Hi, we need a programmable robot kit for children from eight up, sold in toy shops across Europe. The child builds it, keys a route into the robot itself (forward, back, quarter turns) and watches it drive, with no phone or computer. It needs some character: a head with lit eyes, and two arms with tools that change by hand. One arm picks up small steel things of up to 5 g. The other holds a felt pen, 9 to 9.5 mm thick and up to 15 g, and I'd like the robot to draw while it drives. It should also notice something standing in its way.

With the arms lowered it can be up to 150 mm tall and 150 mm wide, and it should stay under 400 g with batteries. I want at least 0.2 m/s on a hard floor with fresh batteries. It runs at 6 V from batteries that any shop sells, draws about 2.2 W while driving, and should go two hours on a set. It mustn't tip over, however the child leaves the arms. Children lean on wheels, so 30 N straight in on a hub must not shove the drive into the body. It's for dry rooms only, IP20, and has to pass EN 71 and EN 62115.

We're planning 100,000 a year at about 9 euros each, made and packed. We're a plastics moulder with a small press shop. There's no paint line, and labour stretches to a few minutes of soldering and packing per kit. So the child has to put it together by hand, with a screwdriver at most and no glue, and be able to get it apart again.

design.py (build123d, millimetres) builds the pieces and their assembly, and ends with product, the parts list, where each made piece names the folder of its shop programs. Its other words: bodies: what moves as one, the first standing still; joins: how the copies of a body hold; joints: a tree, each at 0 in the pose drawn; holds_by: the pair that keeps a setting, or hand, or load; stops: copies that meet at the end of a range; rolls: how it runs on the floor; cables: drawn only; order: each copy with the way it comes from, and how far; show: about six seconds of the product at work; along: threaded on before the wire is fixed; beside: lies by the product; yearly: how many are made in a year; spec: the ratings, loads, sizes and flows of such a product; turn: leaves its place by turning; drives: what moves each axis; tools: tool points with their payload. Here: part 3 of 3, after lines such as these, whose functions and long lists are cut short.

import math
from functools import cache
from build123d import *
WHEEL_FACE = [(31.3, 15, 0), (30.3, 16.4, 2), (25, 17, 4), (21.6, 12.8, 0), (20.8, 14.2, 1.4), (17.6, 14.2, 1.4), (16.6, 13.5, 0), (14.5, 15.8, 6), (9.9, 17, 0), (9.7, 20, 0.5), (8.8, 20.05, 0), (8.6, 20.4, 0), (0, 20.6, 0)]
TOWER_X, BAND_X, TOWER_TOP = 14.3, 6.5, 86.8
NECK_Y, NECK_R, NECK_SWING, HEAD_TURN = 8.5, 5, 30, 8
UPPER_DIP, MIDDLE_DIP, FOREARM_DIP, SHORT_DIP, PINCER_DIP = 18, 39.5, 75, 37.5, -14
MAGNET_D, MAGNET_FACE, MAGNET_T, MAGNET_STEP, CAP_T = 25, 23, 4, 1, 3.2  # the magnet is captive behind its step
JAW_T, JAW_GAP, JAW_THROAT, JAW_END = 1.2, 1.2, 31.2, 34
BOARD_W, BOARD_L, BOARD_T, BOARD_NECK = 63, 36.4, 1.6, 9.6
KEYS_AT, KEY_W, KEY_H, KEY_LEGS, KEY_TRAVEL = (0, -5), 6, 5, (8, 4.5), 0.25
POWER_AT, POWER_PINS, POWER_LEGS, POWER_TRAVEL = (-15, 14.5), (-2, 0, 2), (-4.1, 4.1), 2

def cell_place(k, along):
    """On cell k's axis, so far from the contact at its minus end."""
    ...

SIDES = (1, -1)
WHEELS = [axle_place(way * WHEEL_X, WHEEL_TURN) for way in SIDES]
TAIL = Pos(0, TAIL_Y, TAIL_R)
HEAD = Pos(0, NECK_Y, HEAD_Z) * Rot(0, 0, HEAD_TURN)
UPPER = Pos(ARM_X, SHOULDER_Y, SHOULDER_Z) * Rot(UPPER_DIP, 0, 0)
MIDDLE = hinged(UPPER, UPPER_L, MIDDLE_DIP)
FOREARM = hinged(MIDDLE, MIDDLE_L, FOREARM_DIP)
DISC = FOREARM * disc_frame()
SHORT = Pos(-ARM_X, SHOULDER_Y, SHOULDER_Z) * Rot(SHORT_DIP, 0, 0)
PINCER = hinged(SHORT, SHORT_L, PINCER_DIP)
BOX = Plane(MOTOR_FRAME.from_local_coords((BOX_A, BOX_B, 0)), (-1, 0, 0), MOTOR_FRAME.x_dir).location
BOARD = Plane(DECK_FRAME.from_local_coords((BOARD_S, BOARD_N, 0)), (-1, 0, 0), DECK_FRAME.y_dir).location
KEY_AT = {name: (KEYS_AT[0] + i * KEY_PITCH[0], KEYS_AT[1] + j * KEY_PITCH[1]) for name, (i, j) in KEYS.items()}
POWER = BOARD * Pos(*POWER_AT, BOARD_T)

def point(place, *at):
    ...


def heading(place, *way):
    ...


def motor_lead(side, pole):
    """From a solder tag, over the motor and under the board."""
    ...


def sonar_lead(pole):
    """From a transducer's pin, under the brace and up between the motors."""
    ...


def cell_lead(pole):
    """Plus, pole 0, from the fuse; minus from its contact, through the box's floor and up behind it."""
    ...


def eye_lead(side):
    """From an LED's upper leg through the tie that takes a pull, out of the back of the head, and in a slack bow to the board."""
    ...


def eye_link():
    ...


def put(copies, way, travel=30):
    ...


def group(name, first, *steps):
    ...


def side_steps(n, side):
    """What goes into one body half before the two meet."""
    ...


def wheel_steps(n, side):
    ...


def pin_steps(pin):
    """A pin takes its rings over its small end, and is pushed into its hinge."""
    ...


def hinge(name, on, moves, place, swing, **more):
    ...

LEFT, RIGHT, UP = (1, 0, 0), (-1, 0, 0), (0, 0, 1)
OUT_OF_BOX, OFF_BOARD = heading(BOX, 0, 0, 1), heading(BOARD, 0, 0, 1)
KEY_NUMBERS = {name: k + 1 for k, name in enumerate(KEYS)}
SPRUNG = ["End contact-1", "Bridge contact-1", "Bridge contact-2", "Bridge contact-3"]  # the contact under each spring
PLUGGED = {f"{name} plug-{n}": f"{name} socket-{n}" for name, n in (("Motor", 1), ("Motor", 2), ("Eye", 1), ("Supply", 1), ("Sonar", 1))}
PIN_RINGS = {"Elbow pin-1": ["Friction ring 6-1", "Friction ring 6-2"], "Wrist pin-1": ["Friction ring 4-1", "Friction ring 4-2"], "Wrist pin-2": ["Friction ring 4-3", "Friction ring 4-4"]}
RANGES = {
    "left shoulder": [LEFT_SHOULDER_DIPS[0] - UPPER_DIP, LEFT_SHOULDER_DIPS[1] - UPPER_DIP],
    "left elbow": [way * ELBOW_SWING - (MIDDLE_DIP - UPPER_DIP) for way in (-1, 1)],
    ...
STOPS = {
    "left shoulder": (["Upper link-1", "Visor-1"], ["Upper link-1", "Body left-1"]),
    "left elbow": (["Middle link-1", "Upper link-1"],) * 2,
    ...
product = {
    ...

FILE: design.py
    "bodies": {
        "body": [],
        "left wheel": ["Output shaft-1", "Wheel-1", "Tyre-1"],
        "right wheel": ["Output shaft-2", "Wheel-2", "Tyre-2"],
        "tail wheel": ["Tail wheel-1"],
        "head": ["Neck-1", "Friction ring 9-3", "Head bottom-1", "Head top-1", "Visor-1", "LED-1", "LED-2", "Cable tie-1"],
        "left upper arm": ["Upper link-1", "Elbow pin-1", *PIN_RINGS["Elbow pin-1"]],
        "left middle link": ["Middle link-1", "Wrist pin-1", *PIN_RINGS["Wrist pin-1"]],
        "detector": ["Detector-1", "Magnet cap-1", "Magnet-1", "Paper clip-1"],
        "right upper arm": ["Short link-1", "Wrist pin-2", *PIN_RINGS["Wrist pin-2"]],
        "pincer": ["Pincer-1"],
        **{f"{name} key": [f"Key button-{n}"] for name, n in KEY_NUMBERS.items()},
        "power lever": ["Power lever-1"],
    },
    # The ribs of the seam's pins and of the head's sleeve take up the play, and the snaps hold.
    "joins": [
        ["Body left-1", "Body right-1", "snap"], ["Brace-1", "Gearbox-2", "press"], ["Board-1", "Body right-1", "press"], ["Battery box-1", "Body right-1", "press"],
        *[join for n, half in ((1, "Body left-1"), (2, "Body right-1")) for join in (
            [f"Gearbox-{n}", half, "snap"], [f"Capacitor-{n}", f"Motor-{n}", "solder"], [f"Transducer can-{n}", half, "press"],
            [f"Shoulder cap-{n}", half, "snap"], [f"Friction ring 9-{n}", half, "press"],
            [f"Wheel-{n}", f"Output shaft-{n}", "press"], [f"Tyre-{n}", f"Wheel-{n}", "press"], [f"LED-{n}", "Visor-1", "press"])],
        ["Friction ring 6-2", "Upper link-1", "press"], ["Friction ring 4-2", "Middle link-1", "press"], ["Friction ring 4-4", "Short link-1", "press"],
        *[[ring, pin, "press"] for pin, rings in PIN_RINGS.items() for ring in rings], ["Friction ring 9-3", "Neck-1", "press"],
        ["Head top-1", "Head bottom-1", "press"], ["Head bottom-1", "Neck-1", "snap"],
        ["Magnet cap-1", "Detector-1", "weld"], ["Paper clip-1", "Magnet-1", "magnet"],
        *[[copy, "Battery box-1", "press"] for copy in (*SPRUNG, "End contact-2", "Cover nut-1")],
        ["Fuse-1", "End contact-2", "solder"], ["Retaining washer-1", "Battery cover-1", "press"],
        *[[f"Cell spring-{k + 1}", copy, "solder"] for k, copy in enumerate(SPRUNG)],
        *[[copy, "Board-1", "solder"] for copy in ("Power switch-1", *PLUGGED.values(), *(f"Key body-{n}" for n in range(1, 6)))],
        *[[*pair, "press"] for pair in PLUGGED.items()],
    ],
    "joints": [
        hinge("left wheel", "body", "left wheel", WHEELS[0], None),
        hinge("right wheel", "body", "right wheel", WHEELS[1], None),
        hinge("tail wheel", "body", "tail wheel", TAIL, None),
        {"name": "neck", "type": "hinge", "on": "body", "moves": "head", "at": [0, NECK_Y, TOWER_TOP], "axis": [0, 0, 1], "range": RANGES["neck"], "holds_by": ["Friction ring 9-3", "Body left-1"]},
        hinge("left shoulder", "body", "left upper arm", UPPER, RANGES["left shoulder"], after={"neck": RANGES["neck"][1], "left elbow": -24, "left wrist": -35}, holds_by=["Friction ring 9-1", "Upper link-1"]),
        hinge("left elbow", "left upper arm", "left middle link", MIDDLE, RANGES["left elbow"], after={"left shoulder": -35, "left wrist": -70}, holds_by=["Friction ring 6-1", "Middle link-1"]),
        hinge("left wrist", "left middle link", "detector", FOREARM, RANGES["left wrist"], after={"left elbow": -45}, holds_by=["Friction ring 4-1", "Detector-1"]),
        hinge("right shoulder", "body", "right upper arm", SHORT, RANGES["right shoulder"], after={"neck": RANGES["neck"][0], "right wrist": SHORT_DIP - PINCER_DIP}, holds_by=["Friction ring 9-2", "Short link-1"]),
        hinge("right wrist", "right upper arm", "pincer", PINCER, RANGES["right wrist"], after={"neck": RANGES["neck"][0], "right shoulder": -52}, holds_by=["Friction ring 4-3", "Pincer-1"]),
        *[{"name": f"{name} key", "type": "slide", "on": "body", "moves": f"{name} key", "at": point(BOARD, *at, BOARD_T + KEY_H), "axis": heading(BOARD, 0, 0, -1), "range": [0, KEY_TRAVEL]} for name, at in KEY_AT.items()],
        {"name": "power", "type": "slide", "on": "body", "moves": "power lever", "at": point(POWER, 0, 0, 2.25), "axis": heading(POWER, 1, 0, 0), "range": [0, POWER_TRAVEL]},
    ],
    "stops": [{"joint": name, "at": at, "between": pair} for name in STOPS for at, pair in zip(RANGES[name], STOPS[name])],
    "drives": [{"joint": f"{name} wheel", "by": [f"Gearbox-{n}", f"Output shaft-{n}"], "rated": 0.04, "peak": 0.17, "speed": 480} for n, name in ((1, "left"), (2, "right"))],
    "tools": [{"on": "Magnet cap-1", "at": point(DISC, 0, 0, -CAP_T), "payload_kg": 0.005}, {"on": "Pincer-1", "at": point(PINCER, 0, -JAW_THROAT, 0), "payload_kg": 0.015}],
    "rolls": {"along": [0, -1, 0], "wheels": [["left wheel", "Tyre-1"], ["right wheel", "Tyre-2"], ["tail wheel", "Tail wheel-1"]]},
    "beside": ["Pen holder-1"],

    # Rails: 6 V from four AAA cells, through a 1.1 A resettable fuse on the battery box, so that nothing unfused reaches the open board, and by an XH plug
    #   to two MOSFETs back to back, which the power switch works: they cut the drives, and block reversed cells.
    #   3.3 V at 30 mA from a regulator on it, for the controller, the keys and the echo amplifier.
    # Left and right motor (0.16 A running, 1 A stalled): each on a 1.5 A bridge of one DRV8833, by red and black leads to two-pole plugs; 100 nF across the tags.
    #   A shunt limits each bridge to 0.9 A, and the controller reads it to cut a stall; a 0.35 A resettable fuse in each motor's lead backs this up.
    # Sender: a MOSFET at 40 kHz; receiver: the LM358; both by one four-pole plug. Eyes: two LEDs in series, 10 mA, on a low-side MOSFET, by a three-pole plug.
    # The controller's program is loaded at the test pads, and is no part of this design.
    "cables": [*(motor_lead(side, pole) for side in SIDES for pole in (0, 1)), *(sonar_lead(pole) for pole in range(4)), cell_lead(0), cell_lead(1), eye_lead(1), eye_lead(-1), eye_link()],
    "order": [
        {"put": ["Body right-1"]},
        *side_steps(2, -1),
        put("Brace-1", LEFT, 45),
        group("neck", "Neck-1", put("Friction ring 9-3", (0, 0, -1), 10)),
        put("@neck", LEFT),
        group("board", "Board-1",
              put(", ".join(PLUGGED.values()), OFF_BOARD, 15),
              *(put(f"Key body-{n}, Key button-{n}", OFF_BOARD, 15) for n in KEY_NUMBERS.values()),
              put("Power switch-1, Power lever-1", OFF_BOARD, 15)),
        put("@board", LEFT, 70),
        group("battery box", "Battery box-1",
              *(step for k, copy in enumerate(SPRUNG) for step in (group(f"contact {k + 1}", copy, put(f"Cell spring-{k + 1}", heading(cell_place(k, 0), 0, 0, 1), 10)), put(f"@contact {k + 1}", OUT_OF_BOX, 20))),
              put("End contact-2", OUT_OF_BOX, 20), put("Fuse-1, Cover nut-1", heading(BOX, 0, 0, -1), 12)),
        put("@battery box", LEFT, 70),
        group("tail", "Tail fork-1", put("Tail wheel-1", (0, 0, -1))),
        put("@tail", LEFT),
        group("left half", "Body left-1", *side_steps(1, 1)),
        put("@left half", LEFT, 50),
        *wheel_steps(1, 1), *wheel_steps(2, -1),
        group("head", "Head bottom-1",
              group("visor", "Visor-1", put("LED-1, LED-2", heading(HEAD, 0, 1, 0), 20)),
              put("@visor", UP), put("Cable tie-1", UP), put("Head top-1", UP)),
        put("@head", UP, 40),
        put(", ".join(PLUGGED), OFF_BOARD, 8),
        group("detector", "Detector-1",
              group("magnet", "Magnet cap-1", put("Magnet-1", heading(DISC, 0, 0, 1), 10)), put("@magnet", heading(DISC, 0, 0, -1), 10)),
        group("left arm", "Upper link-1",
              put("Middle link-1", heading(MIDDLE, 0, -1, 0)), *pin_steps("Elbow pin-1"),
              put("@detector", heading(FOREARM, 0, -1, 0)), *pin_steps("Wrist pin-1")),
        group("right arm", "Short link-1", put("Pincer-1", heading(PINCER, 0, -1, 0)), *pin_steps("Wrist pin-2")),
        put("Friction ring 9-1", LEFT, 12), put("Friction ring 9-2", RIGHT, 12),
        {**put("@left arm", LEFT), "turn": {"at": point(UPPER), "axis": list(LEFT), "angle": -15}}, put("Shoulder cap-1", LEFT, 25),
        {**put("@right arm", RIGHT), "turn": {"at": point(SHORT), "axis": list(LEFT), "angle": -30}}, put("Shoulder cap-2", RIGHT, 25),
        *(put(f"Cell-{n}", OUT_OF_BOX, 20) for n in range(1, 5)),
        group("cover", "Battery cover-1", put("Retaining washer-1", heading(BOX, 0, 0, -1), 8)),
        {"put": ["@cover"], "path": [heading(BOX, 3, 0, 0), heading(BOX, 0, 0, 15)]},
        put("Cover screw-1", OUT_OF_BOX, 14),
        put("Paper clip-1", (0, -1, 0), 20),
        put("Pen holder-1", UP, 20),
    ],
    "show": [
        {"move": {"power": POWER_TRAVEL}, "seconds": 0.3}, {"light": True, "seconds": 0.2},
        {"move": {"run key": KEY_TRAVEL}, "seconds": 0.1}, {"move": {"run key": 0}, "seconds": 0.1},
        {"move": {"roll": 160, "neck": -30}, "seconds": 1.6},
        {"move": {"left shoulder": -45, "left elbow": -20, "left wrist": -30, "right shoulder": -45, "right wrist": 35, "neck": 20}, "seconds": 1.5},
        {"move": {"roll": 0, "neck": 0}, "seconds": 1.4},
        {"move": {"left shoulder": 0, "left elbow": 0, "left wrist": 0, "right shoulder": 0, "right wrist": 0}, "seconds": 1.2},
    ],
    "spec": {"size": [None, None, 130], "grams": 310, "volts": 6, "ip": 20, "watts": 2.2, "run_hours": 2,
             "loads": [{"on": "Wheel-1", "newtons": 30, "way": [-1, 0, 0], "at": point(WHEELS[0], 0, 0, WHEEL_FACE[-1][1])}]},
}
